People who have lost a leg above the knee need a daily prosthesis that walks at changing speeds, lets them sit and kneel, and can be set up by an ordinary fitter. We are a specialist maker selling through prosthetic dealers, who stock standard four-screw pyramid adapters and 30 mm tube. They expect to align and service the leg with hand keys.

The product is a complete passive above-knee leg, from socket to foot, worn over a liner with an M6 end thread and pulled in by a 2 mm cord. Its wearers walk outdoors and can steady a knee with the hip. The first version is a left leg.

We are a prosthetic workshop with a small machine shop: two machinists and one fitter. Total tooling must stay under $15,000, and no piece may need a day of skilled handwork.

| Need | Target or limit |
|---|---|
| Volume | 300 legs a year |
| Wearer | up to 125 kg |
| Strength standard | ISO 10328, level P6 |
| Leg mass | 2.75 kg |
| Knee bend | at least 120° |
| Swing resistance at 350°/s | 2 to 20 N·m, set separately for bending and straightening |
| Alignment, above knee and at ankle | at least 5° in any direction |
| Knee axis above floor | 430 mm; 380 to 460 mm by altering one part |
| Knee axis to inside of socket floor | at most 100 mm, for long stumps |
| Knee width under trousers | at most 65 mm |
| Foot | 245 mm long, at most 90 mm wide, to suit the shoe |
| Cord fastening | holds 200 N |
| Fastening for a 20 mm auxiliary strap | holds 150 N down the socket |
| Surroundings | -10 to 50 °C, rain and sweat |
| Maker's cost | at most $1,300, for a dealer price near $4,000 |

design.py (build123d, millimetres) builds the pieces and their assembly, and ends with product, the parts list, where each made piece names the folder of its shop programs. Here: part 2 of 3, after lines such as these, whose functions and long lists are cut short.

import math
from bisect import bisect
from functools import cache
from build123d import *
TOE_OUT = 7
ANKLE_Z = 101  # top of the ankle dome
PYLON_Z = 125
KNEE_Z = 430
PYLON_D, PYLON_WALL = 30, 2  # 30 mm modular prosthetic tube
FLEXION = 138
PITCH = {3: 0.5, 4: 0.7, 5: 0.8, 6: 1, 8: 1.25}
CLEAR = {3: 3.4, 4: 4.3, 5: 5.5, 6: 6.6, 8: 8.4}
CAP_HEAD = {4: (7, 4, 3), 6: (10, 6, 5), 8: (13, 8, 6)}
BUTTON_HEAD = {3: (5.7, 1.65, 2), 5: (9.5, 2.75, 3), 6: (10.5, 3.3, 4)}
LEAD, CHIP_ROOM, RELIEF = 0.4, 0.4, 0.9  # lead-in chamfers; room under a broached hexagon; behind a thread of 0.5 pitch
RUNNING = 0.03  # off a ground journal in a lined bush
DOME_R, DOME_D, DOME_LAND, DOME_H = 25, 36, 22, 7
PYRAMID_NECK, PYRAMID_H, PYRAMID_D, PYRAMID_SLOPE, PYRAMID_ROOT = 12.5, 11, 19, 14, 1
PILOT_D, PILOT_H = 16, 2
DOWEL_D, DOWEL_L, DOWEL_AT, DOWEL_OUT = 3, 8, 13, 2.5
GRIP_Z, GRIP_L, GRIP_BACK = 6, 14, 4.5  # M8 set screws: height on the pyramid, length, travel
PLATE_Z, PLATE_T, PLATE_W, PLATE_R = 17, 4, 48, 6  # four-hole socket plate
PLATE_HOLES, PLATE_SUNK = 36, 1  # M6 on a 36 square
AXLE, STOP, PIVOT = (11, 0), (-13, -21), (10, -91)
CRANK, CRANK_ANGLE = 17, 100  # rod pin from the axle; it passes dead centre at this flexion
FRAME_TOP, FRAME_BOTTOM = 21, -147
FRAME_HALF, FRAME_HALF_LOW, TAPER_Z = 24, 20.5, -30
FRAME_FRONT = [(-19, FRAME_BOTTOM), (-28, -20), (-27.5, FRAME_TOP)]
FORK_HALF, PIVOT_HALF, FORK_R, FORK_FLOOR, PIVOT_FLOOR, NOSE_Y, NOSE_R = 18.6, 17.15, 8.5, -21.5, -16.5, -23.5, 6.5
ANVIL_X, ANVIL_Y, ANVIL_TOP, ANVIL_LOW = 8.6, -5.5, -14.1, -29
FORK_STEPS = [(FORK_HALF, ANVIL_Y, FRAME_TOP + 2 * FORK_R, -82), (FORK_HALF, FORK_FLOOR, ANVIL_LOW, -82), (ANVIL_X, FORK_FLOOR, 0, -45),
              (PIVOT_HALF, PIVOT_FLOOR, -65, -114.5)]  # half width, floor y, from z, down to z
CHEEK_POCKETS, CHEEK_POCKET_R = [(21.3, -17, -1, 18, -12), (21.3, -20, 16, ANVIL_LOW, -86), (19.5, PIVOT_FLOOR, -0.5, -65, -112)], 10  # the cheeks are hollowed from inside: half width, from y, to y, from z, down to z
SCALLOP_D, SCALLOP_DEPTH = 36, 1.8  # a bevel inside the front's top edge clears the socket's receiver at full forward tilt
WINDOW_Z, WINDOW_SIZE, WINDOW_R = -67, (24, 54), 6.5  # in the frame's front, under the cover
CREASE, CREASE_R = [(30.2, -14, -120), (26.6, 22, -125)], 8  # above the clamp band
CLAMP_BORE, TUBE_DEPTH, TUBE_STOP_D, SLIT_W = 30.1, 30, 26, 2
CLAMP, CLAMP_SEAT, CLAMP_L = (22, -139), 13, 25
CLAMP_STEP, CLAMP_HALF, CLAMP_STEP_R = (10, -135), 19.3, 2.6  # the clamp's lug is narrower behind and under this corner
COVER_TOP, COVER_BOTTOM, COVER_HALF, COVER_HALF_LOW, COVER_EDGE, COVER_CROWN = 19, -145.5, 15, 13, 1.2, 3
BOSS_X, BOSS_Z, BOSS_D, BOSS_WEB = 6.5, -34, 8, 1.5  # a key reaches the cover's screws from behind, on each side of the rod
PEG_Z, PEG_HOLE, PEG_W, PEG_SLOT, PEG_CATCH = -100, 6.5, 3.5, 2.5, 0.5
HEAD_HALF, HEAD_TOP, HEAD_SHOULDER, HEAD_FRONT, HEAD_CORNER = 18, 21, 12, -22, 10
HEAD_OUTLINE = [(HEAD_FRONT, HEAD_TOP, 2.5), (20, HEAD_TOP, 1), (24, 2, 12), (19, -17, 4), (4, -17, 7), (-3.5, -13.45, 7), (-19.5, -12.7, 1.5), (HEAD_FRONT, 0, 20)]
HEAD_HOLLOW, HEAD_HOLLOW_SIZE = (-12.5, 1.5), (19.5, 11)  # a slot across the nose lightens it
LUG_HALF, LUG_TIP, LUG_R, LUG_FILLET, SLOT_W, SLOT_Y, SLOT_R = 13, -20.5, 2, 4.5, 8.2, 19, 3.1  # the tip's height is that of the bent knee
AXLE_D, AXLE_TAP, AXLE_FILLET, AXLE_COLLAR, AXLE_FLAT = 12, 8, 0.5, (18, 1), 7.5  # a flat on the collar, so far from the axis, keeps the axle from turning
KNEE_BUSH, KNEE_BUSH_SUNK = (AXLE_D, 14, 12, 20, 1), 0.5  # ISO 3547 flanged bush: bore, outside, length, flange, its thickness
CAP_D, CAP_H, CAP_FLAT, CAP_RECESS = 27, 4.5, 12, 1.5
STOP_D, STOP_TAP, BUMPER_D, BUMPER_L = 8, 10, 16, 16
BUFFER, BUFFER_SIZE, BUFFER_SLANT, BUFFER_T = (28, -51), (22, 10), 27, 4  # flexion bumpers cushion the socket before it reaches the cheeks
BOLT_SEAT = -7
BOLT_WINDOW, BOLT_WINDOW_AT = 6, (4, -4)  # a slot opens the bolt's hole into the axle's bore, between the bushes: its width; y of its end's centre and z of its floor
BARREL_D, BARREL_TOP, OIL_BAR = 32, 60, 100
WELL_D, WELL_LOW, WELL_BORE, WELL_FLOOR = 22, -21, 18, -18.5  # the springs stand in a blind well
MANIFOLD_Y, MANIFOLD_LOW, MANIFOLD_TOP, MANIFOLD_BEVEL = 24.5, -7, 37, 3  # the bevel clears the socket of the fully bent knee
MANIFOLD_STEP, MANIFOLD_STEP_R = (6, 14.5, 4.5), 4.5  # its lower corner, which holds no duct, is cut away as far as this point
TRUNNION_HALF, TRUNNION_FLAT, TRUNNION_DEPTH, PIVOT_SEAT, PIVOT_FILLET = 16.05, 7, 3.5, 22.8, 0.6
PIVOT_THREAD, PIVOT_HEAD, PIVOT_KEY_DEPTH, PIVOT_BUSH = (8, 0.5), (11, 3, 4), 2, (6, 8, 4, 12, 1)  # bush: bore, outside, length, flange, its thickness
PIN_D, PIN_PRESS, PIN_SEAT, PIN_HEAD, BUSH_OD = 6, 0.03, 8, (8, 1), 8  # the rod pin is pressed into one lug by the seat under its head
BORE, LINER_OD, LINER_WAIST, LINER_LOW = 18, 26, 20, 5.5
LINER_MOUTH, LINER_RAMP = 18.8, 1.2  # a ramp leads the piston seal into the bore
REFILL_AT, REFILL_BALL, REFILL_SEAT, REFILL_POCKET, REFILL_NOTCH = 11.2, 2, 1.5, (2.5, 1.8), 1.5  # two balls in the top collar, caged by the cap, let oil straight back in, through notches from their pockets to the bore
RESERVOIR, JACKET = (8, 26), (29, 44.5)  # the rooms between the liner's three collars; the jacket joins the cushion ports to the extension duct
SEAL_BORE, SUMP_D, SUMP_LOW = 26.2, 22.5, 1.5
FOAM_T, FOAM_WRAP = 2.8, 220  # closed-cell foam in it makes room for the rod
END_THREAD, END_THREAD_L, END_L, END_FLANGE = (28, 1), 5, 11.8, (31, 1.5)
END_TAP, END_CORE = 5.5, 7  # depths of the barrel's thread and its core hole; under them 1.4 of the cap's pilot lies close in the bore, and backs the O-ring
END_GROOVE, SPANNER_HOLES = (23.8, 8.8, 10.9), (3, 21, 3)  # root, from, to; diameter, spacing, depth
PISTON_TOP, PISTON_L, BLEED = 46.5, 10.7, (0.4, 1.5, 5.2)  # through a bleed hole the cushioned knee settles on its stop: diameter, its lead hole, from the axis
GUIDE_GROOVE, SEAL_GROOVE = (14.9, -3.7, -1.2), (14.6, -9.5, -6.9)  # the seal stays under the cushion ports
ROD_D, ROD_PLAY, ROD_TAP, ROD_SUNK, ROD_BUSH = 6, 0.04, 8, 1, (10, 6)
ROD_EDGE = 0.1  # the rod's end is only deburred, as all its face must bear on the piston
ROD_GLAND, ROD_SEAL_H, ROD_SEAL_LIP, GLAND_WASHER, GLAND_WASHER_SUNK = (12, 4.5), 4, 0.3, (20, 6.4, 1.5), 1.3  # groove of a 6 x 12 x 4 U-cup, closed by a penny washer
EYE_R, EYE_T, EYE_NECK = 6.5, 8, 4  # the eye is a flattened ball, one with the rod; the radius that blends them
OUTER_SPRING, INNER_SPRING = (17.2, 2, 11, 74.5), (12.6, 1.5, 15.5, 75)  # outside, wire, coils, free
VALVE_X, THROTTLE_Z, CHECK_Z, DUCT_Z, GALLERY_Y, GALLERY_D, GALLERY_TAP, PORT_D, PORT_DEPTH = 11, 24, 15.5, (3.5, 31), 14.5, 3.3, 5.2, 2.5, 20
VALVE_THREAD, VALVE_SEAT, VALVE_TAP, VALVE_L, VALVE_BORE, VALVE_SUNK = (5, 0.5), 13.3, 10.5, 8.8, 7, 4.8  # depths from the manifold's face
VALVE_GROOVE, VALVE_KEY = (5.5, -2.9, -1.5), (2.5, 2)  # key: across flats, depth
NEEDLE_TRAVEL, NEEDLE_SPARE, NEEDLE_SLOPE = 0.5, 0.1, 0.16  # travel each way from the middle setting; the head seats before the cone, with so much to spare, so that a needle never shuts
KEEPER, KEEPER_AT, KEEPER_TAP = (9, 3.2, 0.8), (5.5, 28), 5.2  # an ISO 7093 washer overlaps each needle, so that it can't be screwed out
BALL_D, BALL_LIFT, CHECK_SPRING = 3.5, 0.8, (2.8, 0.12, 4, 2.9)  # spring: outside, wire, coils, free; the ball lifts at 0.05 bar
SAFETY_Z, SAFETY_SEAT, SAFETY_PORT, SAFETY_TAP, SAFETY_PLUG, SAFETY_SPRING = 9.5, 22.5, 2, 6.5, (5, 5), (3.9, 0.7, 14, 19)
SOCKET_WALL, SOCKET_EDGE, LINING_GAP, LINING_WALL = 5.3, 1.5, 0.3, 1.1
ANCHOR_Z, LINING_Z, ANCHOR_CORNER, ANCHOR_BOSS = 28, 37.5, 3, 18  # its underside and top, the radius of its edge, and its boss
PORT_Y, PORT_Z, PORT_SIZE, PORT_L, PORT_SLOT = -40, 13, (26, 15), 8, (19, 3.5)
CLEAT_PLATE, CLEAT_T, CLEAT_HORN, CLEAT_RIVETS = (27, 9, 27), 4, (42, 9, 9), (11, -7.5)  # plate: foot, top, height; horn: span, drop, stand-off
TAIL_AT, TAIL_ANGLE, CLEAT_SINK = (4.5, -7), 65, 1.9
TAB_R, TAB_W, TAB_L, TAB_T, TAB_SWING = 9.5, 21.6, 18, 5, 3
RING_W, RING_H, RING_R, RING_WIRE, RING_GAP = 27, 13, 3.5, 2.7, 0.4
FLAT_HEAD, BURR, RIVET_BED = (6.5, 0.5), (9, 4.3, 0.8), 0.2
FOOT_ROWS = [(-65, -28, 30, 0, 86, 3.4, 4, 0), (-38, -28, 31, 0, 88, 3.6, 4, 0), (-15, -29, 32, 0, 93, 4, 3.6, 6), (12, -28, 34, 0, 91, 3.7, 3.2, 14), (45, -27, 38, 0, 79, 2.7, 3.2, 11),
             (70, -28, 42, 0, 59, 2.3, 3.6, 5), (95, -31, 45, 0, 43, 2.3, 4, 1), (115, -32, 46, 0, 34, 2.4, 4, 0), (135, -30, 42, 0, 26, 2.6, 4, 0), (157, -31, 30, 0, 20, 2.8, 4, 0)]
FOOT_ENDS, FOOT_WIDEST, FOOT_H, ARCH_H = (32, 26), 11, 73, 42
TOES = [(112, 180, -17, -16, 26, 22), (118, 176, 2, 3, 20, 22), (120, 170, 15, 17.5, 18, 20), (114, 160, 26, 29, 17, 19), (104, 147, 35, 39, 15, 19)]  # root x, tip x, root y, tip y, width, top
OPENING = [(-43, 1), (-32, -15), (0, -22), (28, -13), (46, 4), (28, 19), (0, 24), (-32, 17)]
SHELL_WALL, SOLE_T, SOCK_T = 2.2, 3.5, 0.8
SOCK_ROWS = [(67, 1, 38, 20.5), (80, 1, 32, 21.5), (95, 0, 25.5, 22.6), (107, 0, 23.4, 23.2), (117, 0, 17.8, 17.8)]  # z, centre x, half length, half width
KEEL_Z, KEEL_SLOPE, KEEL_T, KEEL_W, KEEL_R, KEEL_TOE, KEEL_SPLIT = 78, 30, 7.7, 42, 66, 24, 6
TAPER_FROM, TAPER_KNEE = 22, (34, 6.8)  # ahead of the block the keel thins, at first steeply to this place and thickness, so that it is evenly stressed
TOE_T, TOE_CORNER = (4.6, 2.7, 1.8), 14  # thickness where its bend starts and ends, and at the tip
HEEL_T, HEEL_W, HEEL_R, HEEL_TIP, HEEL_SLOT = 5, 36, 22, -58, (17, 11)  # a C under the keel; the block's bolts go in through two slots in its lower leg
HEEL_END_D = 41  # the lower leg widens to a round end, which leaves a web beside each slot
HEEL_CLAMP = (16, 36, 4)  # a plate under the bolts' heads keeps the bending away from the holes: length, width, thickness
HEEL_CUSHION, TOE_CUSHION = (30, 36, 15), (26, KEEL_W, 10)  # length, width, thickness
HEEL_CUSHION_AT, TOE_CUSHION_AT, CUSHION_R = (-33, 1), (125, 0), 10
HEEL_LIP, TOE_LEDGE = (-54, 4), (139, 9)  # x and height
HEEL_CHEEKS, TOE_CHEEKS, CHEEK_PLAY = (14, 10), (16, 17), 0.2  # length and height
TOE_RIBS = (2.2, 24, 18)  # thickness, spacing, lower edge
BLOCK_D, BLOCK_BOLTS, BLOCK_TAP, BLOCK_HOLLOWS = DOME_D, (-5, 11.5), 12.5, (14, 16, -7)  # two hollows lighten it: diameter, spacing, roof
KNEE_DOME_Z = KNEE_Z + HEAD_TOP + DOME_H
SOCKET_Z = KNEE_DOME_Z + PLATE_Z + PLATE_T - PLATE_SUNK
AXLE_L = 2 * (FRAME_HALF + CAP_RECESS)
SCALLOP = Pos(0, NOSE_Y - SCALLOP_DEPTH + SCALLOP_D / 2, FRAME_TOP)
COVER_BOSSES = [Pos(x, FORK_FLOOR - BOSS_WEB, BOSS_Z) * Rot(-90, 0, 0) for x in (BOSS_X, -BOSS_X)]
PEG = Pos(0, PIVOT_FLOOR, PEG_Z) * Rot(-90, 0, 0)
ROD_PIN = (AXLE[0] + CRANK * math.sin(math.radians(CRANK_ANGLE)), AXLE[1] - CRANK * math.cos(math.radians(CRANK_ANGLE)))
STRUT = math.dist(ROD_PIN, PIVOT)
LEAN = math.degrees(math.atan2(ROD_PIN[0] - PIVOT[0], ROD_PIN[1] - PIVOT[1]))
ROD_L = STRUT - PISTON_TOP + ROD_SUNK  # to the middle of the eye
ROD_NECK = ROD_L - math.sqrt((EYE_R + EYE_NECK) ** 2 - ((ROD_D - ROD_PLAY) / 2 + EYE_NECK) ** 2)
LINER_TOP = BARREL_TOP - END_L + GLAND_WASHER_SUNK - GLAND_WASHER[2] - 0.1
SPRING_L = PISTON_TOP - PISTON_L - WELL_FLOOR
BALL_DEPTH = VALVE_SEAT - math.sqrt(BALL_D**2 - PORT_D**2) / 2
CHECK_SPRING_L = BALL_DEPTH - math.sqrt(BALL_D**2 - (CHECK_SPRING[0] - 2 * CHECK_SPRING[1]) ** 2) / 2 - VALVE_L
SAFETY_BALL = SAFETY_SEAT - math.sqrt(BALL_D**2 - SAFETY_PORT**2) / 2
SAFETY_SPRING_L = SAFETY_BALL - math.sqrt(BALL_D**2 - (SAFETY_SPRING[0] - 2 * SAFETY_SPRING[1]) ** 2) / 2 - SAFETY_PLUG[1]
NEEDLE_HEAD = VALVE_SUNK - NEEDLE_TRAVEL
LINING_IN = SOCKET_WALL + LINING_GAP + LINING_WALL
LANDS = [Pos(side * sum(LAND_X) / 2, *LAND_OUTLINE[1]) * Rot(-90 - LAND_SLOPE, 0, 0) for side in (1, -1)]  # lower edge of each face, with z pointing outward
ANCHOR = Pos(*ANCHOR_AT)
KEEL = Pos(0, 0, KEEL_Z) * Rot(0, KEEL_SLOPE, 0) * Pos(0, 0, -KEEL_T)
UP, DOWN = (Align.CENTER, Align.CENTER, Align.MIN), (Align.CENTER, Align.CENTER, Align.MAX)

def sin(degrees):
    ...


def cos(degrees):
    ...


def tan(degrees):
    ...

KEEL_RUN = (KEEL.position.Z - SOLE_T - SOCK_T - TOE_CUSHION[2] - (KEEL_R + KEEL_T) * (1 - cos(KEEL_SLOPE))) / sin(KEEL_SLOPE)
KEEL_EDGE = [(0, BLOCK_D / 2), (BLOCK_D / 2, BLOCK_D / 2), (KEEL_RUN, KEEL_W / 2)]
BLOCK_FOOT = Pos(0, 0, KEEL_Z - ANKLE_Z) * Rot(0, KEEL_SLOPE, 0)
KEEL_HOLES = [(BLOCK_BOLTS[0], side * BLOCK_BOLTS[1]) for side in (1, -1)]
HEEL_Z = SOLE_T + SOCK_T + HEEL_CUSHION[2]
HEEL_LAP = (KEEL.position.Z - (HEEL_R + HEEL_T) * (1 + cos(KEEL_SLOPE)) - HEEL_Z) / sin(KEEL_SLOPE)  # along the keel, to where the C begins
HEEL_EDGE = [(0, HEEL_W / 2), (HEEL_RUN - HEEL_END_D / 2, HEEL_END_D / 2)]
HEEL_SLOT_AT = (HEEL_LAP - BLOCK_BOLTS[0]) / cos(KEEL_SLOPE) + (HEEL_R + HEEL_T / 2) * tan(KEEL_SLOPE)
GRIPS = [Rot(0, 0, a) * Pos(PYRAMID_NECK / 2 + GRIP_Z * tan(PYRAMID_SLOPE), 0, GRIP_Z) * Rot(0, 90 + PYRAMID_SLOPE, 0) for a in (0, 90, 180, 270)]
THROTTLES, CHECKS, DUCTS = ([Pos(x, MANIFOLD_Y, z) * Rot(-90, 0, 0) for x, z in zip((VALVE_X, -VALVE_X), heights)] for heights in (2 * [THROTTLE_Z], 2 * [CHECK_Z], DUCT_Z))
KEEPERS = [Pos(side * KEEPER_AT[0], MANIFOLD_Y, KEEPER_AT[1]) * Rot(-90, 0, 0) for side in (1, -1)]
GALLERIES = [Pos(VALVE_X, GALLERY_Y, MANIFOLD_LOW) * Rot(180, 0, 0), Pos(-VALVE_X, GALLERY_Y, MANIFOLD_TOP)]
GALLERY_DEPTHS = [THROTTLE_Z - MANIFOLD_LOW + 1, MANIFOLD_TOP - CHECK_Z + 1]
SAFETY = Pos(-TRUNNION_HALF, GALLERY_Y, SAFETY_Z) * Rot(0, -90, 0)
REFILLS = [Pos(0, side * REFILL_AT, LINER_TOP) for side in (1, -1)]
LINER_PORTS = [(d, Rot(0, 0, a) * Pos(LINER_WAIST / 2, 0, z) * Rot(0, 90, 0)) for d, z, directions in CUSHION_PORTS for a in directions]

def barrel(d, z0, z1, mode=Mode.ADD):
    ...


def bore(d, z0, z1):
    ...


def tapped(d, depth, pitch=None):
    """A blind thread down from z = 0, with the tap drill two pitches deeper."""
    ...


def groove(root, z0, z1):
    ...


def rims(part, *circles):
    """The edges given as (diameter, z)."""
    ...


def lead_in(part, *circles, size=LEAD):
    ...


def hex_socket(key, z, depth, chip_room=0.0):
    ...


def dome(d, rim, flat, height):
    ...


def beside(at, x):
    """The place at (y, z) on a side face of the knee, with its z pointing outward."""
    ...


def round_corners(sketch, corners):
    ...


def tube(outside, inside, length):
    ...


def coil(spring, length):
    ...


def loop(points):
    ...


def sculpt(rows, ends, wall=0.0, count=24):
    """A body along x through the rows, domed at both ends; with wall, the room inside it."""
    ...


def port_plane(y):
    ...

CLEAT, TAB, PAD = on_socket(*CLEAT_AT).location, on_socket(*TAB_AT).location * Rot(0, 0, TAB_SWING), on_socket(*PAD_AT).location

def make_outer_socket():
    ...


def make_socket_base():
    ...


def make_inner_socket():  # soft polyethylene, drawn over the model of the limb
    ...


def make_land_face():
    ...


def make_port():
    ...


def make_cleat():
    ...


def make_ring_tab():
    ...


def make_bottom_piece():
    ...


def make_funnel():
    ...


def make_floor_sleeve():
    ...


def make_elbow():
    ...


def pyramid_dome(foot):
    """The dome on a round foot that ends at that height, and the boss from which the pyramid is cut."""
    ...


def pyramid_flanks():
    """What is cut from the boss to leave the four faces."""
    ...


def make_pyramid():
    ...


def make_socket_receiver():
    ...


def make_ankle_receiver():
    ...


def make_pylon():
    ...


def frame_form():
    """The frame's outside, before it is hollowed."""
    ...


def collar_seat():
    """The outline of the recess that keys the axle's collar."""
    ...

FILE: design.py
def make_knee_frame():
    start, end = (Vector(p) for p in CREASE)
    with BuildPart() as part:
        add(frame_form())
        for side in (1, -1):
            with Locations(Plane((side * start.X, start.Y, start.Z), z_dir=(side * (end - start).X, (end - start).Y, (end - start).Z))):
                bore(2 * CREASE_R, -10, 60)
        with BuildSketch(Plane.YZ.offset(CLAMP_HALF), Plane.YZ.offset(-FRAME_HALF)):
            with Locations(CLAMP_STEP):
                RectangleRounded(PYLON_D, PYLON_D, CLAMP_STEP_R, align=(Align.MIN, Align.MAX))
        extrude(amount=FRAME_HALF - CLAMP_HALF, mode=Mode.SUBTRACT)
        for half, floor, high, low in FORK_STEPS:
            with BuildSketch(Plane.XZ.offset(-floor)):
                with Locations((0, low)):
                    RectangleRounded(2 * half, high - low, FORK_R, align=(Align.CENTER, Align.MIN))
            extrude(amount=-4 * FRAME_HALF, mode=Mode.SUBTRACT)
        for half, front, back, high, low in CHEEK_POCKETS:
            with BuildSketch(Plane.XZ.offset(-front)):
                with Locations((0, low)):
                    RectangleRounded(2 * half, high - low, CHEEK_POCKET_R, align=(Align.CENTER, Align.MIN))
            extrude(amount=front - back, mode=Mode.SUBTRACT)
        with BuildSketch(Plane.XZ):
            with Locations((0, WINDOW_Z)):
                RectangleRounded(*WINDOW_SIZE, WINDOW_R)
        extrude(amount=2 * FRAME_HALF, mode=Mode.SUBTRACT)
        with BuildSketch(Plane.XY.offset(ANVIL_TOP)):  # room for the head's nose, over the anvils
            with Locations((0, NOSE_Y)):
                RectangleRounded(2 * FORK_HALF, AXLE[0] - NOSE_Y, NOSE_R, align=(Align.CENTER, Align.MIN))
        extrude(amount=FRAME_TOP - ANVIL_TOP, mode=Mode.SUBTRACT)
        with Locations((0, 0, FRAME_BOTTOM)):  # clamp for the 30 mm tube
            bore(CLAMP_BORE, 0, TUBE_DEPTH)
            bore(TUBE_STOP_D, 0, TUBE_DEPTH + 8)
            Cone(PYLON_D / 2 + 0.6, PYLON_D / 2 - 0.4, 1, align=UP, mode=Mode.SUBTRACT)
            Box(SLIT_W, 2 * FRAME_HALF, TUBE_DEPTH + 8, align=(Align.CENTER, Align.MIN, Align.MIN), mode=Mode.SUBTRACT)
        with Locations(beside(CLAMP, CLAMP_SEAT)):
            tapped(6, CLAMP_L + 1.5)
            bore(CLEAR[6], 0, -CLAMP_SEAT)
            bore(CAP_HEAD[6][0] + 0.5, 0, FRAME_HALF)
        for at, d in ((AXLE, AXLE_D), (STOP, STOP_D), (PIVOT, PIVOT_THREAD[0])):
            with Locations(beside(at, FRAME_HALF)):
                bore(d, 0, -2 * FRAME_HALF)
        with BuildSketch(*[Plane(beside(BUFFER, 0)).offset(x) for x in (FRAME_HALF - BUFFER_T, -FRAME_HALF)]):
            SlotOverall(*BUFFER_SIZE, rotation=BUFFER_SLANT)
        extrude(amount=BUFFER_T, mode=Mode.SUBTRACT)
        extrude(beside(AXLE, FRAME_HALF) * collar_seat(), -AXLE_COLLAR[1], mode=Mode.SUBTRACT)
        for side in (1, -1):
            with Locations(beside(PIVOT, side * PIVOT_SEAT)):
                bore(PIVOT_HEAD[0] + 1, 0, 2)
            for at, d, x, lead in ((AXLE, AXLE_D, FRAME_HALF - AXLE_COLLAR[1] * (side > 0), AXLE_FILLET), (STOP, STOP_D, FRAME_HALF, LEAD)):
                with Locations(beside(at, side * x)):
                    Cone(d / 2 - lead, d / 2 + lead, 2 * lead, align=DOWN, mode=Mode.SUBTRACT)
        with Locations(*COVER_BOSSES):
            bore(BOSS_D + 0.5, 0, -10)
            bore(CLEAR[3], 0, BOSS_WEB)
        with Locations(PEG):
            bore(PEG_HOLE, 0, -10)
        with Locations(SCALLOP):
            Cone(SCALLOP_D / 2 - SCALLOP_DEPTH, SCALLOP_D / 2, SCALLOP_DEPTH, align=DOWN, mode=Mode.SUBTRACT)
    return part.part


def cover_peg():
    """Two legs whose barbs stand behind z = 0, with a gentle ramp in and a steep one out, so that a firm pull frees the cover."""
    shank, barb = PEG_HOLE / 2 - 0.15, PEG_HOLE / 2 + PEG_CATCH
    with BuildPart() as part:
        with BuildSketch(Plane.XZ):
            Polygon((0, -9), (shank, -9), (shank, -0.1), (barb, 0.3), (barb, 1), (shank - 0.3, 3.2), (0, 3.2), align=None)
        revolve()
        Box(2 * PEG_HOLE, PEG_W, 20, mode=Mode.INTERSECT)
        Box(PEG_SLOT, PEG_W, 20, mode=Mode.SUBTRACT)
    return part.part


def make_front_cover():
    front = Edge.make_three_point_arc(*FRAME_FRONT)
    with BuildPart() as part:
        for k in range(9):
            z = COVER_TOP + (COVER_BOTTOM - COVER_TOP) * k / 8
            y = front.arc_center.X - math.sqrt(front.radius**2 - (z - front.arc_center.Y) ** 2)
            half = COVER_HALF + (COVER_HALF_LOW - COVER_HALF) * (k / 8) ** 3
            with BuildSketch(Plane.XY.offset(z)):
                with BuildLine():
                    Polyline((-half, y - COVER_EDGE), (-half, y - 0.05), (half, y - 0.05), (half, y - COVER_EDGE))
                    ThreePointArc((half, y - COVER_EDGE), (0, y - COVER_CROWN), (-half, y - COVER_EDGE))
                make_face()
        loft()
        with Locations(*COVER_BOSSES):
            barrel(BOSS_D, 0, -5.5)
            bore(4, 0, -4.2)
        add(PEG * cover_peg())
    return part.part


def on_head(y, z):
    """The place on the head that comes to (y, z) when the bent knee lies on the anvils."""
    return tuple(Vector(AXLE) + (Vector(y, z) - Vector(AXLE)).rotate(Axis.Z, FLEXION))[:2]


@cache
def head_form():
    tip = on_head(ANVIL_Y, LUG_TIP)
    with BuildPart() as part:
        with BuildSketch(Plane.YZ) as side:
            Polygon(*[corner[:2] for corner in HEAD_OUTLINE[::-1]], align=None)
            round_corners(side, HEAD_OUTLINE)
        extrude(amount=HEAD_HALF, both=True)
        with BuildSketch(Plane.YZ) as lugs:  # they carry the rod pin, and their undersides are the flexion stop
            Polygon(on_head(ANVIL_Y, 4), tip, (SLOT_Y, HEAD_SHOULDER + 1), align=None)
            round_corners(lugs, [(*tip, LUG_R)])
            add(side.sketch_local)
            offset(amount=LUG_FILLET)
            offset(amount=-LUG_FILLET)
        extrude(amount=LUG_HALF, both=True)
    return part.part


def make_knee_head():
    _, seat, _, flange, thick = KNEE_BUSH
    with BuildPart() as part:
        add(head_form())
        with BuildSketch(Plane.XY.offset(HEAD_SHOULDER)):  # the back is rounded under the dome
            Rectangle(2 * DOME_D, DOME_D, align=(Align.CENTER, Align.MIN))
            Circle(DOME_D / 2 + 0.5, mode=Mode.SUBTRACT)
        extrude(amount=HEAD_TOP, mode=Mode.SUBTRACT)
        with BuildSketch() as plan:  # and the front at its corners
            with Locations((0, HEAD_FRONT)):
                Rectangle(2 * HEAD_HALF, 4 * HEAD_HALF, align=(Align.CENTER, Align.MIN))
            fillet(plan.vertices().group_by(Axis.Y)[0], HEAD_CORNER)
        extrude(amount=HEAD_TOP, both=True, mode=Mode.INTERSECT)
        with BuildSketch():
            with Locations((0, SLOT_Y)):
                RectangleRounded(SLOT_W, 2 * CRANK, SLOT_R, align=(Align.CENTER, Align.MIN))
        extrude(amount=HEAD_TOP, both=True, mode=Mode.SUBTRACT)
        with BuildSketch(Plane.YZ):
            with Locations(HEAD_HOLLOW):
                SlotOverall(*HEAD_HOLLOW_SIZE, rotation=90)
        extrude(amount=HEAD_HALF, both=True, mode=Mode.SUBTRACT)
        with Locations(*[beside(AXLE, side * (HEAD_HALF - KNEE_BUSH_SUNK)) for side in (1, -1)]):
            bore(flange + 0.5, 0, KNEE_BUSH_SUNK)
            bore(seat, 0, -HEAD_HALF)
            Cone(seat / 2 - LEAD, seat / 2 + thick, thick + LEAD, align=DOWN, mode=Mode.SUBTRACT)
        with Locations(beside(ROD_PIN, LUG_HALF), beside(ROD_PIN, -LUG_HALF)):
            bore(PIN_D, 0, -LUG_HALF)
            Cone(PIN_D / 2 - LEAD, PIN_D / 2 + LEAD, 2 * LEAD, align=DOWN, mode=Mode.SUBTRACT)
        bore(PILOT_D, HEAD_TOP, HEAD_TOP - PILOT_H)
        bore(CLEAR[8], HEAD_TOP, BOLT_SEAT)
        bore(CAP_HEAD[8][0] + 0.5, BOLT_SEAT, -HEAD_TOP)
        with BuildSketch(Plane.XY.offset(BOLT_WINDOW_AT[1])):
            with Locations((0, BOLT_WINDOW_AT[0] / 2)):
                SlotCenterToCenter(BOLT_WINDOW_AT[0], BOLT_WINDOW, rotation=90)
        extrude(amount=HEAD_TOP - BOLT_WINDOW_AT[1], mode=Mode.SUBTRACT)
        with Locations((0, -DOWEL_AT)):
            bore(DOWEL_D - 0.02, HEAD_TOP, HEAD_HOLLOW[1])
    return part.part


def tapped_pin(d, length, thread, depth):
    with BuildPart() as part:
        barrel(d, -length / 2, length / 2)
        lead_in(part, (d, -length / 2), (d, length / 2))
        with Locations(Pos(0, 0, length / 2), Pos(0, 0, -length / 2) * Rot(180, 0, 0)):
            tapped(thread, depth)
    return part.part


def make_knee_axle():
    with BuildPart() as part:
        add(tapped_pin(AXLE_D - RUNNING, AXLE_L, 4, AXLE_TAP))
        add(Pos(0, 0, FRAME_HALF - AXLE_COLLAR[1]) * tube(AXLE_COLLAR[0], AXLE_D - 1, AXLE_COLLAR[1] - 0.1))
        fillet(rims(part, (AXLE_D - RUNNING, FRAME_HALF - AXLE_COLLAR[1])), AXLE_FILLET)
        with Locations((0, AXLE_FLAT, FORK_HALF)):
            Box(2 * AXLE_D, AXLE_D, AXLE_L, align=(Align.CENTER, Align.MIN, Align.MIN), mode=Mode.SUBTRACT)
    return part.part


def make_rod_pin():  # hardened and ground
    with BuildPart() as part:
        barrel(PIN_D - RUNNING, -LUG_HALF, LUG_HALF)
        barrel(PIN_D + PIN_PRESS, LUG_HALF - PIN_SEAT, LUG_HALF)
        barrel(PIN_HEAD[0], LUG_HALF, LUG_HALF + PIN_HEAD[1])
        lead_in(part, (PIN_D - RUNNING, -LUG_HALF))
    return part.part


def make_stop_pin():
    return tapped_pin(STOP_D - 0.04, 2 * FRAME_HALF, 5, STOP_TAP)


def make_axle_cap():
    with BuildPart() as part:
        dome(CAP_D, 1, CAP_FLAT, CAP_H)
        bore(AXLE_D + 0.1, 0, CAP_RECESS)
        bore(CLEAR[4], 0, CAP_H)
        lead_in(part, (CLEAR[4], CAP_H), size=(9 - CLEAR[4]) / 2)
    return part.part


def make_extension_bumper():  # polyurethane, 95 Shore A
    return tube(BUMPER_D, STOP_D, BUMPER_L)


def make_flexion_bumper():  # hard rubber, 90 Shore A
    with BuildPart() as part:
        with BuildSketch():
            SlotOverall(*BUFFER_SIZE)
        extrude(amount=BUFFER_T)
    return part.part


def make_pivot_screw():  # hardened and tempered; its journal is ground
    (head, height, key), (thread, pitch) = PIVOT_HEAD, PIVOT_THREAD
    shoulder, tip = PIVOT_HALF + 0.1 - PIVOT_SEAT, TRUNNION_HALF - TRUNNION_DEPTH + 0.5 - PIVOT_SEAT
    with BuildPart() as part:
        dome(head, 0.8, key + 2, height)
        barrel(thread, 0, shoulder)
        barrel(PIVOT_BUSH[0] - RUNNING, 0, tip)
        groove(thread - 0.7, -RELIEF, 0)
        fillet(rims(part, (PIVOT_BUSH[0] - RUNNING, shoulder)), PIVOT_FILLET)
        lead_in(part, (PIVOT_BUSH[0] - RUNNING, tip), (thread, shoulder), size=0.3)
        hex_socket(key, height, PIVOT_KEY_DEPTH, CHIP_ROOM)
    return part.part

# ---------------------------------------------------------------- oil cylinder
def make_cylinder():
    half = [(TRUNNION_FLAT, -TRUNNION_HALF), (TRUNNION_HALF, -TRUNNION_FLAT), (TRUNNION_HALF, MANIFOLD_Y)]
    with BuildPart() as part:
        with BuildSketch(Plane.XY.offset(MANIFOLD_LOW)) as section:
            Polygon(*half, *[(-x, y) for x, y in half[::-1]], align=None)
            round_corners(section, [(side * x, y, r) for (x, y), r in zip(half, (12, 5, 1.5)) for side in (1, -1)])
        extrude(amount=MANIFOLD_TOP - MANIFOLD_LOW)
        with BuildSketch(Plane.YZ):
            with Locations((MANIFOLD_Y, MANIFOLD_TOP)):
                RegularPolygon(MANIFOLD_BEVEL, 4)
        extrude(amount=BARREL_D, both=True, mode=Mode.SUBTRACT)
        barrel(BARREL_D, MANIFOLD_LOW, BARREL_TOP)
        barrel(WELL_D, WELL_LOW, MANIFOLD_LOW)
        with BuildSketch(Plane(MANIFOLD_STEP, x_dir=(1, 0, 0), z_dir=(0, -1, 0))):
            RectangleRounded(BARREL_D, BARREL_D, MANIFOLD_STEP_R, align=Align.MAX)
        extrude(amount=-BARREL_D, mode=Mode.SUBTRACT)
        for d, floor in ((WELL_BORE, WELL_FLOOR), (SUMP_D, SUMP_LOW), (LINER_OD, LINER_LOW), (SEAL_BORE, LINER_TOP)):
            bore(d, floor, BARREL_TOP)
        with Locations((0, 0, BARREL_TOP)):
            bore(END_THREAD[0], 0, -END_TAP)
            bore(END_THREAD[0] - END_THREAD[1], 0, -END_CORE)
            with Locations((0, 0, -END_CORE)):
                Cone((END_THREAD[0] - END_THREAD[1]) / 2, (END_THREAD[0] - END_THREAD[1]) / 2 - 1, 1, align=UP, rotation=(180, 0, 0), mode=Mode.SUBTRACT)
        with Locations(beside((0, 0), TRUNNION_HALF), beside((0, 0), -TRUNNION_HALF)):
            bore(PIVOT_BUSH[1], 0, -TRUNNION_DEPTH)
            Cone(PIVOT_BUSH[1] / 2 - LEAD, PIVOT_BUSH[1] / 2 + PIVOT_BUSH[4], PIVOT_BUSH[4] + LEAD, align=DOWN, mode=Mode.SUBTRACT)
        for place, depth in zip(GALLERIES + DUCTS, GALLERY_DEPTHS + 2 * [PORT_DEPTH]):
            with Locations(place):
                bore(GALLERY_D, 0, -depth)
                bore(4, 0, -GALLERY_TAP)
        with Locations(*THROTTLES, *CHECKS):
            bore(VALVE_BORE, 0, -VALVE_SUNK)
            Cone(VALVE_BORE / 2 - LEAD, VALVE_BORE / 2 + LEAD, 2 * LEAD, align=DOWN, mode=Mode.SUBTRACT)
            bore(VALVE_THREAD[0], 0, -VALVE_TAP)
            bore(VALVE_THREAD[0] - VALVE_THREAD[1], 0, -VALVE_SEAT)
            bore(PORT_D, 0, -PORT_DEPTH)
        with Locations(*KEEPERS):
            tapped(3, KEEPER_TAP)
        with Locations(SAFETY):
            bore(SAFETY_PLUG[0], 0, -SAFETY_TAP)
            bore(SAFETY_PLUG[0] - PITCH[SAFETY_PLUG[0]], 0, -SAFETY_SEAT)
            bore(SAFETY_PORT, 0, -TRUNNION_HALF - VALVE_X)
    return part.part


def liner_blank():
    collar = LINER_OD + 0.05
    with BuildPart() as part:
        barrel(collar, LINER_LOW, LINER_TOP)
        groove(LINER_WAIST, *RESERVOIR)
        groove(LINER_WAIST, *JACKET)
        bore(BORE, LINER_LOW, LINER_TOP)
        with Locations((0, 0, LINER_TOP)):
            Cone(BORE / 2, LINER_MOUTH / 2, LINER_RAMP, align=DOWN, mode=Mode.SUBTRACT)
        lead_in(part, (collar, LINER_LOW), (collar, RESERVOIR[1]), (collar, JACKET[1]))
    return part.part


def make_liner():
    """Its bore is hard-anodised; its three collars are pressed into the warmed cylinder."""
    with BuildPart() as part:
        add(liner_blank())
        for d, place in LINER_PORTS:
            with Locations(place):
                bore(d, 0, BORE - LINER_WAIST)
        with Locations(*REFILLS):
            bore(REFILL_POCKET[0], 0, -REFILL_POCKET[1])
            bore(REFILL_SEAT, 0, JACKET[1] - LINER_TOP)
        with Locations((0, 0, LINER_TOP)):
            Box(REFILL_NOTCH, 2 * REFILL_AT, REFILL_POCKET[1], align=DOWN, mode=Mode.SUBTRACT)
    return part.part


def make_compensator():
    """Closed-cell nitrile foam, wrapped round the liner's waist; it leaves the ports free."""
    with BuildPart() as part:
        leaf(Location(), RESERVOIR[1] - RESERVOIR[0] - 0.5, FOAM_T, LINER_WAIST / 2, FOAM_WRAP)
    return part.part


def make_cylinder_cap():
    """Flange above z = 0; thread, pilot and seal groove below."""
    top, gland = END_FLANGE[1], GLAND_WASHER_SUNK - END_L
    with BuildPart() as part:
        barrel(END_FLANGE[0], 0, top)
        barrel(END_THREAD[0], 0, -END_THREAD_L)
        barrel(SEAL_BORE - 0.08, 0, -END_L)
        groove(END_THREAD[0] - 1.5, -1.5, 0)
        groove(END_GROOVE[0], -END_GROOVE[2], -END_GROOVE[1])
        bore(ROD_D + 0.2, top, -END_L)
        bore(ROD_BUSH[0] - 0.02, top, top - ROD_BUSH[1])
        bore(ROD_GLAND[0], gland, gland + ROD_GLAND[1])
        bore(GLAND_WASHER[0] + 0.1, -END_L, gland)
        lead_in(part, (SEAL_BORE - 0.08, -END_L), END_FLANGE, (ROD_BUSH[0] - 0.02, top), (ROD_GLAND[0], gland))
        lead_in(part, (END_THREAD[0], -END_THREAD_L), size=0.7)
        with GridLocations(0, SPANNER_HOLES[1], 1, 2):
            bore(SPANNER_HOLES[0], top, top - SPANNER_HOLES[2])
    return part.part


def make_piston():
    d, (bleed, lead_hole, off) = BORE - 0.12, BLEED
    with BuildPart() as part:
        barrel(d, 0, -PISTON_L)
        groove(*GUIDE_GROOVE)
        groove(*SEAL_GROOVE)
        bore(CLEAR[4], 0, -PISTON_L)
        bore(ROD_D + 0.05, 0, -ROD_SUNK)
        lead_in(part, (d, 0), (d, -PISTON_L))
        lead_in(part, (ROD_D + 0.05, 0), size=0.3)
        with Locations((0, off)):
            bore(bleed, 0, -PISTON_L)
            bore(lead_hole, -lead_hole, -PISTON_L)
    return part.part


def piston_rod_blank():
    r = (ROD_D - ROD_PLAY) / 2
    neck = Vector(r + EYE_NECK, ROD_NECK)
    ball = neck + (Vector(0, ROD_L) - neck).normalized() * EYE_NECK
    with BuildPart() as part:
        with BuildSketch(Plane.XZ):
            with BuildLine():
                Polyline((0, ROD_L + EYE_R), (0, 0), (r, 0), (r, ROD_NECK))
                TangentArc((r, ROD_NECK), ball, tangent=(0, 1))
                ThreePointArc(ball, (EYE_R, ROD_L), (0, ROD_L + EYE_R))
            make_face()
        revolve()
        lead_in(part, (2 * r, 0), size=ROD_EDGE)
        with Locations(Rot(180, 0, 0)):
            tapped(4, ROD_TAP)
    return part.part


def make_piston_rod():  # of quenched and tempered bar
    with BuildPart() as part:
        add(piston_rod_blank())
        with Locations(*[beside((0, ROD_L), side * EYE_T / 2) for side in (1, -1)]):
            bore(2 * EYE_R + 1, 0, EYE_R)
        with Locations(beside((0, ROD_L), EYE_T / 2)):
            bore(BUSH_OD, 0, -EYE_T)
            Cone(BUSH_OD / 2 - LEAD, BUSH_OD / 2 + LEAD, 2 * LEAD, align=DOWN, mode=Mode.SUBTRACT)
    return part.part


def valve_head(sunk, shoulder):
    """Head, seal groove and thread, with so much room to move at each end."""
    end = VALVE_L - sunk
    with BuildPart() as part:
        barrel(VALVE_BORE - 0.08, -sunk, -shoulder)
        barrel(VALVE_THREAD[0], -sunk, -end)
        groove(*VALVE_GROOVE)
        groove(VALVE_THREAD[0] - 0.8, -shoulder - RELIEF, -shoulder)
        lead_in(part, (VALVE_THREAD[0], -end), size=0.3)
        hex_socket(VALVE_KEY[0], -sunk, VALVE_KEY[1], CHIP_ROOM)
    return part.part


def make_throttle_needle():
    """One turn inward, its head seats with the port just open; one turn outward, it meets its keeper."""
    end, shut, tip = VALVE_L - NEEDLE_TRAVEL, VALVE_SEAT - NEEDLE_TRAVEL - NEEDLE_SPARE, VALVE_SEAT + 1
    with BuildPart() as part:
        add(valve_head(NEEDLE_TRAVEL, NEEDLE_HEAD))
        with Locations((0, 0, -tip)):
            Cone(PORT_D / 2 - (tip - shut) * NEEDLE_SLOPE, PORT_D / 2 + (shut - end) * NEEDLE_SLOPE, tip - end, align=UP)
    return part.part


def make_check_plug():
    with BuildPart() as part:
        add(valve_head(0, VALVE_SUNK))
        barrel(CHECK_SPRING[0] - 0.5, -VALVE_L, BALL_D / 2 + BALL_LIFT - BALL_DEPTH)  # guides the spring and limits the ball's lift
    return part.part


def make_extension_spring():
    return coil(OUTER_SPRING, SPRING_L)


def make_inner_spring():
    return coil(INNER_SPRING, SPRING_L)


def make_check_spring():
    return coil(CHECK_SPRING, CHECK_SPRING_L)


def make_relief_spring():
    return coil(SAFETY_SPRING, SAFETY_SPRING_L)


# ---------------------------------------------------------------- foot
def slab(z0, z1):
    with Locations((0, 0, z0)):
        Box(600, 600, z1 - z0, align=UP, mode=Mode.INTERSECT)


def seats(inset):
    """Takes from the room in the shell what holds the springs, grown by the inset: lip, ledge, cheeks and ribs."""
    under, room, wide, (rib, spacing, edge) = HEEL_Z + HEEL_T + SOCK_T, SOCK_T + CHEEK_PLAY - inset, 100, TOE_RIBS
    for x, low, high, end in ((HEEL_LIP[0] + inset, under - inset, under + HEEL_LIP[1], Align.MAX), (TOE_LEDGE[0] - inset, 0, TOE_LEDGE[1], Align.MIN)):
        with Locations((x, 0, low)):
            Box(wide, wide, high + inset - low, align=(end, Align.CENTER, Align.MIN), mode=Mode.SUBTRACT)
    for (x, y), width, (length, height) in ((HEEL_CUSHION_AT, HEEL_CUSHION[1], HEEL_CHEEKS), (TOE_CUSHION_AT, TOE_CUSHION[1], TOE_CHEEKS)):
        with Locations(*[(x, y + side * ((width + wide) / 2 + room)) for side in (1, -1)]):
            Box(length + 2 * inset, wide, height + inset, align=UP, mode=Mode.SUBTRACT)
    with Locations(*[(TOE_CUSHION_AT[0] - TOE_CHEEKS[0] / 2 - inset, side * spacing / 2, edge - inset) for side in (1, -1)]):
        Box(wide, rib + 2 * inset, FOOT_H, align=(Align.MIN, Align.CENTER, Align.MIN), mode=Mode.SUBTRACT)


@cache
def foot_form():
    with BuildPart() as part:
        add(sculpt(FOOT_ROWS, FOOT_ENDS))
        slab(-1, FOOT_H)
        for root, tip, y0, y1, width, top in TOES:
            rows = [(x, y - width / 2, y + width / 2, 1.5, z, 2.3, 2.6, 0) for x, y, z in ((root, y0, top + 4), (tip, y1, top - 3))]
            add(sculpt(rows, (12, 0.55 * width), count=12))
        for root, tip, y0, y1, width, top in TOES:  # nails
            with Locations(Pos(tip - 0.5 * width, y1, top - 4.3) * Rot(0, 14, 0)):
                Cone(0.26 * width, 0.26 * width + 2, 4, align=UP, mode=Mode.SUBTRACT)
    return part.part


@cache
def foot_last(shank=0):
    """The room inside the shell, with the neck that passes its lip."""
    with BuildPart() as part:
        add(sculpt(FOOT_ROWS, FOOT_ENDS, SHELL_WALL))
        slab(SOLE_T, FOOT_H - SHELL_WALL)
        seats(0)
        extrude(Face(loop([(x, y, FOOT_H - SHELL_WALL) for x, y in OPENING])), SHELL_WALL + shank, dir=(0, 0, 1))
    return part.part


def make_foot_shell():
    with BuildPart() as part:
        add(foot_form())
        add(foot_last(), mode=Mode.SUBTRACT)
    return part.part


def sock_form(inset):
    with BuildPart() as part:
        add(sculpt(FOOT_ROWS, FOOT_ENDS, SHELL_WALL + 0.2 + inset))
        slab(SOLE_T + inset, FOOT_H - SHELL_WALL - inset)
        seats(inset)
        for z, x, length, width in SOCK_ROWS:
            with BuildSketch(Plane.XY.offset(z)):
                with Locations((x, 0)):
                    Ellipse(length - inset, width - inset)
        loft()
    return part.part


def make_sock():
    with BuildPart() as part:
        add(sock_form(0))
        add(sock_form(SOCK_T), mode=Mode.SUBTRACT)
    return part.part


def leaf(start, width, thickness, radius, angle):
    """Adds a bend of a spring leaf that runs along x of the place start, with its underside on z = 0; gives the place where it ends."""
    pivot = Pos(0, 0, radius + thickness if angle > 0 else -radius)
    with BuildSketch(Plane(start * Plane.YZ.location), mode=Mode.PRIVATE) as section:
        Rectangle(width, thickness, align=(Align.CENTER, Align.MIN))
    revolve(section.sketch, Axis((0, 0, 0), (0, -angle, 0)).located(start * pivot), abs(angle))
    return start * pivot * Rot(0, -angle, 0) * pivot.inverse()


def leaf_end(start, length, width, thickness, corner):
    with BuildSketch(Plane(start), mode=Mode.PRIVATE) as plan:
        Rectangle(length, width, align=(Align.MIN, Align.CENTER))
        if corner:
            fillet(plan.vertices().group_by(Axis.X)[-1], corner)
    extrude(plan.sketch, thickness)
    return start * Pos(length, 0, 0)


def toe_top():
    """Points (x, z) of the thinned top of the keel: start and knee of the taper; start, middle and end of the bend; beyond the tip."""
    outside, run, drop = KEEL_R + KEEL_T, KEEL_TOE + 1, TOE_T[1] - TOE_T[2]
    bend = [(KEEL_RUN + (outside - t) * sin(a), outside - (outside - t) * cos(a)) for a, t in ((0, TOE_T[0]), (KEEL_SLOPE / 2, sum(TOE_T[:2]) / 2), (KEEL_SLOPE, TOE_T[1]))]
    return [(TAPER_FROM, KEEL_T), TAPER_KNEE, *bend, (bend[-1][0] + run * cos(KEEL_SLOPE) + drop * sin(KEEL_SLOPE), bend[-1][1] + run * sin(KEEL_SLOPE) - drop * cos(KEEL_SLOPE))]


def make_keel():
    lap, knee, start, middle, end, tip = toe_top()
    with BuildPart() as part:
        with BuildSketch():
            Circle(BLOCK_D / 2)
            Polygon(*[(x, -y) for x, y in KEEL_EDGE], *KEEL_EDGE[::-1], align=None)
        extrude(amount=KEEL_T)
        toe = leaf(Pos(KEEL_RUN, 0, 0), KEEL_W, KEEL_T, KEEL_R, KEEL_SLOPE)
        leaf_end(toe, KEEL_TOE, KEEL_W, KEEL_T, TOE_CORNER)
        with BuildSketch(Plane.XZ):
            with BuildLine():
                ThreePointArc(start, middle, end)
                Polyline(end, tip, (tip[0], KEEL_R), (lap[0], KEEL_R), lap, knee, start)
            make_face()
        extrude(amount=KEEL_W, both=True, mode=Mode.SUBTRACT)
        with BuildSketch(Plane(toe)):  # split toe
            with Locations((KEEL_TOE, 0)):
                SlotOverall(2 * KEEL_TOE - 2, KEEL_SPLIT)
        extrude(amount=KEEL_T, mode=Mode.SUBTRACT)
        with Locations(*KEEL_HOLES):
            bore(CLEAR[6], 0, KEEL_T)
    return part.part


def cushion(length, width, thickness):
    """Solid rubber of 50 Shore A: the wearer's weight squeezes the heel by a quarter."""
    with BuildPart() as part:
        with BuildSketch():
            RectangleRounded(length, width, CUSHION_R)
        extrude(amount=thickness)
    return part.part


def make_heel_cushion():
    return cushion(*HEEL_CUSHION)


def make_toe_cushion():
    return cushion(*TOE_CUSHION)


def make_heel_spring():
    """Its upper leg ends at x = 0, where it turns down and back."""
    with BuildPart() as part:
        leaf_end(Rot(0, 0, 180), HEEL_LAP + BLOCK_D / 2, HEEL_W, HEEL_T, HEEL_W / 2 - 0.5)
        lower = leaf(Location(), HEEL_W, HEEL_T, HEEL_R, KEEL_SLOPE - 180)
        with BuildSketch(Plane(lower)):
            Polygon(*[(x, -y) for x, y in HEEL_EDGE], *HEEL_EDGE[::-1], align=None)
            with Locations((HEEL_EDGE[-1][0], 0)):
                Circle(HEEL_END_D / 2)
        extrude(amount=HEEL_T)
        with Locations(*[(x - HEEL_LAP, y) for x, y in KEEL_HOLES]):
            bore(CLEAR[6], 0, HEEL_T)
        with BuildSketch(Plane(lower)):
            with Locations(*[(HEEL_SLOT_AT, y) for _, y in KEEL_HOLES]):
                SlotOverall(*HEEL_SLOT)
        extrude(amount=HEEL_T, mode=Mode.SUBTRACT)
    return part.part


def make_heel_clamp():
    length, width, thickness = HEEL_CLAMP
    with BuildPart() as part:
        with BuildSketch():
            with Locations((BLOCK_BOLTS[0], 0)):
                RectangleRounded(length, width, thickness)
            with Locations(*KEEL_HOLES):
                Circle(CLEAR[6] / 2, mode=Mode.SUBTRACT)
        extrude(amount=thickness)
    return part.part


def ankle_block_blank():
    with BuildPart() as part:
        pyramid_dome(BLOCK_FOOT.position.Z - BLOCK_D / 2 * tan(KEEL_SLOPE) + 1)
        lead_in(part, (PYRAMID_D, PYRAMID_H), size=1)
    return part.part


def make_ankle_block():  # one piece with its pyramid, of titanium to keep the foot light
    hollow, spacing, roof = BLOCK_HOLLOWS
    with BuildPart() as part:
        add(ankle_block_blank())
        add(pyramid_flanks(), mode=Mode.SUBTRACT)
        split(bisect_by=Plane(BLOCK_FOOT))
        with Locations(*[BLOCK_FOOT * Pos(x, y) * Rot(180, 0, 0) for x, y in KEEL_HOLES]):
            tapped(6, BLOCK_TAP)
        with GridLocations(spacing, 0, 2, 1):
            bore(hollow, roof, -BLOCK_D)
    return part.part


# ---------------------------------------------------------------- bought parts
def make_cap_screw(d, length):
    head, height, key = CAP_HEAD[d]
    with BuildPart() as part:
        barrel(head, 0, height)
        barrel(d, 0, -length)
        lead_in(part, (head, height), (d, -length), size=d / 10)
        hex_socket(key, height, 0.55 * height)
    return part.part


def make_button_screw(d, length):
    head, height, key = BUTTON_HEAD[d]
    with BuildPart() as part:
        dome(head, 0.15 * height, 1.2 * key, height)
        barrel(d, 0, -length)
        lead_in(part, (d, -length), size=d / 10)
        hex_socket(key, height, 0.6 * height)
    return part.part


def make_countersunk_screw():
    with BuildPart() as part:
        Cone(2, 4.48, 2.48, align=DOWN)
        barrel(4, 0, -10)
        lead_in(part, (4, -10))
        hex_socket(2.5, 0, 1.8)
    return part.part


def make_set_screw(d, length):
    with BuildPart() as part:
        barrel(d, 0, -length)
        lead_in(part, (d, -length), size=min(0.12 * d, 0.6))
        hex_socket(d / 2, 0, 0.39 * length)
    return part.part


def make_dowel(d, length):
    with BuildPart() as part:
        barrel(d, 0, length)
        lead_in(part, (d, 0), (d, length), size=0.3)
    return part.part


def make_flat_rivet(d, grip):
    """Its thin, feathered head is on the limb's side, and beds in the soft wall when the rivet is set."""
    with BuildPart() as part:
        dome(1.75 * d, 0.1, 0.4, 0.4 * d)
        barrel(d, 0, -grip)
        with Locations((0, 0, -grip)):
            Cone(d / 2, FLAT_HEAD[0] / 2, FLAT_HEAD[1], align=DOWN)
    return part.part


def make_rod_seal():
    """A U-cup with its heel on z = 0. Its lips stand as they are when free; rod and groove press them together."""
    inside, outside, h = ROD_D / 2, ROD_GLAND[0] / 2, ROD_SEAL_H
    middle = (inside + outside) / 2
    with BuildPart() as part:
        with BuildSketch(Plane.XZ):
            Polygon((inside + 0.15, 0), (outside - 0.15, 0), (outside - 0.15, 0.4 * h), (outside + ROD_SEAL_LIP, 0.8 * h), (outside - 0.35, h), (middle + 0.6, h), (middle, 0.55 * h),
                    (middle - 0.6, h), (inside + 0.35, h), (inside - ROD_SEAL_LIP, 0.8 * h), (inside + 0.15, 0.4 * h), align=None)
        revolve()
    return part.part


def make_o_ring(inside, cord):
    with BuildPart() as part:
        Torus((inside + cord) / 2, cord / 2)
    return part.part


def make_ball(d):
    with BuildPart() as part:
        Sphere(d / 2)
    return part.part


def make_guide_ring():
    root, low, high = GUIDE_GROOVE
    with BuildPart() as part:
        add(tube(BORE - 0.04, root, high - low - 0.1))
        with Locations((BORE / 2, 0)):
            Box(BORE / 2, 1, PISTON_L, mode=Mode.SUBTRACT)
    return part.part


def make_flanged_bush(inside, outside, length, flange, thick):
    with BuildPart() as part:
        barrel(flange, 0, thick)
        barrel(outside, 0, thick - length)
        bore(inside, thick, thick - length)
        lead_in(part, (outside, thick - length), size=0.3)
        fillet(rims(part, (inside, thick)), thick)
    return part.part


# ---------------------------------------------------------------- places
TURNED_OUT = Rot(0, 0, TOE_OUT - 90)
ANKLE = TURNED_OUT * Pos(0, 0, ANKLE_Z)
SPRINGS = TURNED_OUT * KEEL
HEEL = SPRINGS * Pos(HEEL_LAP, 0, -HEEL_T)
UNDER_HEEL = SPRINGS * Pos(0, 0, -HEEL_T - HEEL_CLAMP[2])
KNEE = Pos(0, 0, KNEE_Z)
KNEE_TOP = Pos(0, 0, KNEE_DOME_Z) * Rot(0, 0, -90)
DAMPER = KNEE * Pos(0, *PIVOT) * Rot(-LEAN, 0, 0)
CAP_END = DAMPER * Pos(0, 0, BARREL_TOP)
GLAND = CAP_END * Pos(0, 0, GLAND_WASHER_SUNK - END_L) * Rot(180, 0, 0)
FOAM = DAMPER * Pos(0, 0, sum(RESERVOIR) / 2) * Rot(0, 0, -FOAM_WRAP / 2) * Pos(0, -LINER_WAIST / 2 - FOAM_T) * Rot(-90, 0, 0)
PISTON = DAMPER * Pos(0, 0, PISTON_TOP)
SOCKET = Pos(0, 0, SOCKET_Z)
RING = SOCKET * TAB * Pos(0, -TAB_L, RING_WIRE / 2 + 0.05)
SIDES = (1, -1)
STUD = Plane((-70.5, 96, 331), x_dir=(4, 3, 0), z_dir=(-6, 8, 5)).location


def made(name, material, finish, **more):
    return {name: {"folder": name.lower().replace(" ", "_"), "material": material, "finish": finish, **more}}


def thread(male, size, z0, z1, place=Location()):
    d, pitch = size if isinstance(size, tuple) else (size, PITCH[size])
    return {"male": male, "d": d, "pitch": pitch, "from": spot(place, 0, 0, z0), "to": spot(place, 0, 0, z1)}


def spot(place, *at):
    return [round(v, 3) for v in (place * Pos(*at or (0, 0, 0))).position]


def way(place, *along):
    return [round(v, 5) for v in (place * Pos(*along or (0, 0, 1))).position - place.position]


def copies(name, *numbers):
    return [f"{name}-{n}" for n in numbers or (1, 2)]


def put(names, side, travel, **more):
    return {"put": names if isinstance(names, list) else [names], "from": side, "travel": travel, **more}


def both_sides(name, travel):
    return [put(copy, [s, 0, 0], travel) for copy, s in zip(copies(name), SIDES)]


def screw_joint(name, on, place, pitch, inward, outward):
    return {"name": name, "type": "screw", "on": on, "moves": name, "at": spot(place), "axis": way(place), "pitch": pitch, "range": [-360 * inward / pitch, 360 * outward / pitch]}


if __name__ == "__main__":
    grip_screw, block_bolt, knee_bush = make_set_screw(8, GRIP_L), make_cap_screw(6, 25), make_flanged_bush(*KNEE_BUSH)
    axle_cap, axle_screw, stop_screw, flexion_bumper = make_axle_cap(), make_countersunk_screw(), make_button_screw(5, 8), make_flexion_bumper()
    insert, small_screw, pivot_screw, pivot_bush = tube(4, 3, -4), make_button_screw(3, 5), make_pivot_screw(), make_flanged_bush(*PIVOT_BUSH)
    needle, check_plug, check_spring, ball, gallery_plug = make_throttle_needle(), make_check_plug(), make_check_spring(), make_ball(BALL_D), make_set_screw(4, 4)
    valve_seal, keeper, floor_sleeve, refill_ball = make_o_ring(5.5, 1), tube(*KEEPER), make_floor_sleeve(), make_ball(REFILL_BALL)
    land_face = make_land_face()
    plate_screw, cleat_rivet, lining_rivet = make_button_screw(6, 40), make_flat_rivet(3, CLEAT_T - CLEAT_SINK + SOCKET_WALL - RIVET_BED), make_flat_rivet(4, LINING_IN - RIVET_BED)
    assembly = Compound(children=[
        SPRINGS * make_keel(),  # Keel-1
        HEEL * make_heel_spring(),  # Heel spring-1
        TURNED_OUT * Pos(*HEEL_CUSHION_AT, SOLE_T + SOCK_T) * make_heel_cushion(),  # Heel cushion-1
        TURNED_OUT * Pos(*TOE_CUSHION_AT, SOLE_T + SOCK_T) * make_toe_cushion(),  # Toe cushion-1
        ANKLE * make_ankle_block(),  # Ankle block-1
        UNDER_HEEL * make_heel_clamp(),  # Heel clamp-1
        *[UNDER_HEEL * Pos(x, y) * Rot(180, 0, 0) * block_bolt for x, y in KEEL_HOLES],  # Block bolt
        KNEE_TOP * make_pyramid(),  # Pyramid-1
        KNEE_TOP * Pos(DOWEL_AT, 0, DOWEL_OUT - DOME_H - DOWEL_L) * make_dowel(DOWEL_D, DOWEL_L),  # Dowel-1
        TURNED_OUT * make_sock(),  # Sock-1
        TURNED_OUT * make_foot_shell(),  # Foot shell-1
        ANKLE * make_ankle_receiver(),  # Ankle receiver-1
        *[place * grip * Pos(0, 0, GRIP_L) * grip_screw for place in (ANKLE, KNEE_TOP) for grip in GRIPS],  # Alignment screw
        Pos(0, 0, PYLON_Z) * make_pylon(),  # Pylon-1
        KNEE * make_knee_frame(),  # Knee frame-1
        KNEE * beside(CLAMP, CLAMP_SEAT) * make_cap_screw(6, CLAMP_L),  # Clamp screw-1
        KNEE * make_front_cover(),  # Front cover-1

        *[KNEE * boss * insert for boss in COVER_BOSSES],  # Cover insert
        *[KNEE * boss * Pos(0, 0, BOSS_WEB) * small_screw for boss in COVER_BOSSES],  # Cover screw
        KNEE * beside(STOP, 0) * make_stop_pin(),  # Stop pin-1
        KNEE * beside(STOP, 0) * Pos(0, 0, -BUMPER_L / 2) * make_extension_bumper(),  # Extension bumper-1
        *[KNEE * beside(STOP, s * FRAME_HALF) * stop_screw for s in SIDES],  # Stop screw
        *[KNEE * beside(BUFFER, s * (FRAME_HALF - BUFFER_T)) * Rot(0, 0, s * BUFFER_SLANT) * flexion_bumper for s in SIDES],  # Flexion bumper
        KNEE * beside(AXLE, 0) * make_knee_axle(),  # Knee axle-1
        *[KNEE * beside(AXLE, s * FRAME_HALF) * axle_cap for s in SIDES],  # Axle cap
        *[KNEE * beside(AXLE, s * (FRAME_HALF + CAP_H)) * axle_screw for s in SIDES],  # Axle screw
        KNEE * make_knee_head(),  # Knee head-1
        *[KNEE * beside(AXLE, s * (HEAD_HALF - KNEE_BUSH_SUNK)) * knee_bush for s in SIDES],  # Knee bush
        KNEE * Pos(0, 0, BOLT_SEAT) * Rot(180, 0, 0) * make_cap_screw(8, 45),  # Pyramid bolt-1
        KNEE * beside(ROD_PIN, 0) * make_rod_pin(),  # Rod pin-1
        DAMPER * make_cylinder(),  # Cylinder-1
        *[DAMPER * beside((0, 0), s * TRUNNION_HALF) * pivot_bush for s in SIDES],  # Pivot bush
        *[KNEE * beside(PIVOT, s * PIVOT_SEAT) * pivot_screw for s in SIDES],  # Pivot screw
        DAMPER * make_liner(),  # Liner-1
        FOAM * make_compensator(),  # Compensator-1
        CAP_END * make_cylinder_cap(),  # Cylinder cap-1
        CAP_END * Pos(0, 0, -sum(END_GROOVE[1:]) / 2) * make_o_ring(23.5, 1.5),  # End seal-1
        CAP_END * Pos(0, 0, END_FLANGE[1] - ROD_BUSH[1]) * tube(ROD_BUSH[0], ROD_D, ROD_BUSH[1]),  # Rod bush-1
        GLAND * Pos(0, 0, -ROD_GLAND[1]) * make_rod_seal(),  # Rod seal-1
        GLAND * tube(*GLAND_WASHER),  # Gland washer-1
        PISTON * make_piston(),  # Piston-1
        PISTON * Pos(0, 0, sum(SEAL_GROOVE[1:]) / 2) * make_o_ring(14, 2),  # Piston seal-1
        PISTON * Pos(0, 0, GUIDE_GROOVE[1] + 0.05) * make_guide_ring(),  # Guide ring-1
        PISTON * Pos(0, 0, -PISTON_L) * Rot(180, 0, 0) * make_cap_screw(4, 16),  # Piston screw-1
        PISTON * Pos(0, 0, -ROD_SUNK) * make_piston_rod(),  # Piston rod-1
        DAMPER * beside((0, STRUT), 0) * Pos(0, 0, -3) * tube(BUSH_OD, PIN_D, 6),  # Eye bush-1
        DAMPER * Pos(0, 0, WELL_FLOOR) * make_extension_spring(),  # Extension spring-1
        DAMPER * Pos(0, 0, WELL_FLOOR) * make_inner_spring(),  # Inner spring-1
        *[DAMPER * place * Pos(0, 0, math.sqrt(REFILL_BALL**2 - REFILL_SEAT**2) / 2 - REFILL_POCKET[1]) * refill_ball for place in REFILLS],  # Refill ball
        DAMPER * SAFETY * Pos(0, 0, -SAFETY_BALL) * ball,  # Relief ball-1
        DAMPER * SAFETY * Pos(0, 0, -SAFETY_PLUG[1] - SAFETY_SPRING_L) * make_relief_spring(),  # Relief spring-1
        DAMPER * SAFETY * make_set_screw(*SAFETY_PLUG),  # Relief plug-1
        *[DAMPER * place * needle for place in THROTTLES],  # Throttle needle
        *[DAMPER * place * keeper for place in KEEPERS],  # Needle keeper
        *[DAMPER * place * Pos(0, 0, KEEPER[2]) * small_screw for place in KEEPERS],  # Keeper screw
        *[DAMPER * place * check_plug for place in CHECKS],  # Check plug
        *[DAMPER * place * Pos(0, 0, sum(VALVE_GROOVE[1:]) / 2) * valve_seal for place in THROTTLES + CHECKS],  # Valve seal
        *[DAMPER * place * Pos(0, 0, -BALL_DEPTH) * ball for place in CHECKS],  # Check ball
        *[DAMPER * place * Pos(0, 0, -VALVE_L - CHECK_SPRING_L) * check_spring for place in CHECKS],  # Check spring
        *[DAMPER * place * gallery_plug for place in GALLERIES + DUCTS],  # Gallery plug
        KNEE_TOP * make_socket_receiver(),  # Socket receiver-1
        SOCKET * make_socket_base(),  # Socket base-1
        *[SOCKET * place * land_face for place in LANDS],  # Land face
        SOCKET * make_outer_socket(),  # Outer socket-1
        SOCKET * make_inner_socket(),  # Inner socket-1
        *[SOCKET * place * Pos(0, 0, PLATE_SUNK) * floor_sleeve for place in GridLocations(PLATE_HOLES, PLATE_HOLES, 2, 2)],  # Floor sleeve
        SOCKET * ANCHOR * make_bottom_piece(),  # Bottom piece-1
        *[SOCKET * place * Pos(0, 0, PLATE_SUNK - PLATE_T) * Rot(180, 0, 0) * plate_screw for place in GridLocations(PLATE_HOLES, PLATE_HOLES, 2, 2)],  # Plate screw
        SOCKET * ANCHOR * Pos(0, 0, PORT_Z) * make_elbow(),  # Elbow-1
        SOCKET * ANCHOR * Pos(0, 0, LINING_Z + LINING_WALL) * make_funnel(),  # Funnel-1
        SOCKET * port_plane(PORT_Y + PORT_L).location * make_port(),  # Port-1
        SOCKET * CLEAT * make_cleat(),  # Cleat-1
        *[SOCKET * CLEAT * Pos(0, y, CLEAT_T - CLEAT_SINK) * cleat_rivet for y in CLEAT_RIVETS],  # Cleat rivet
        SOCKET * TAB * make_ring_tab(),  # Ring tab-1
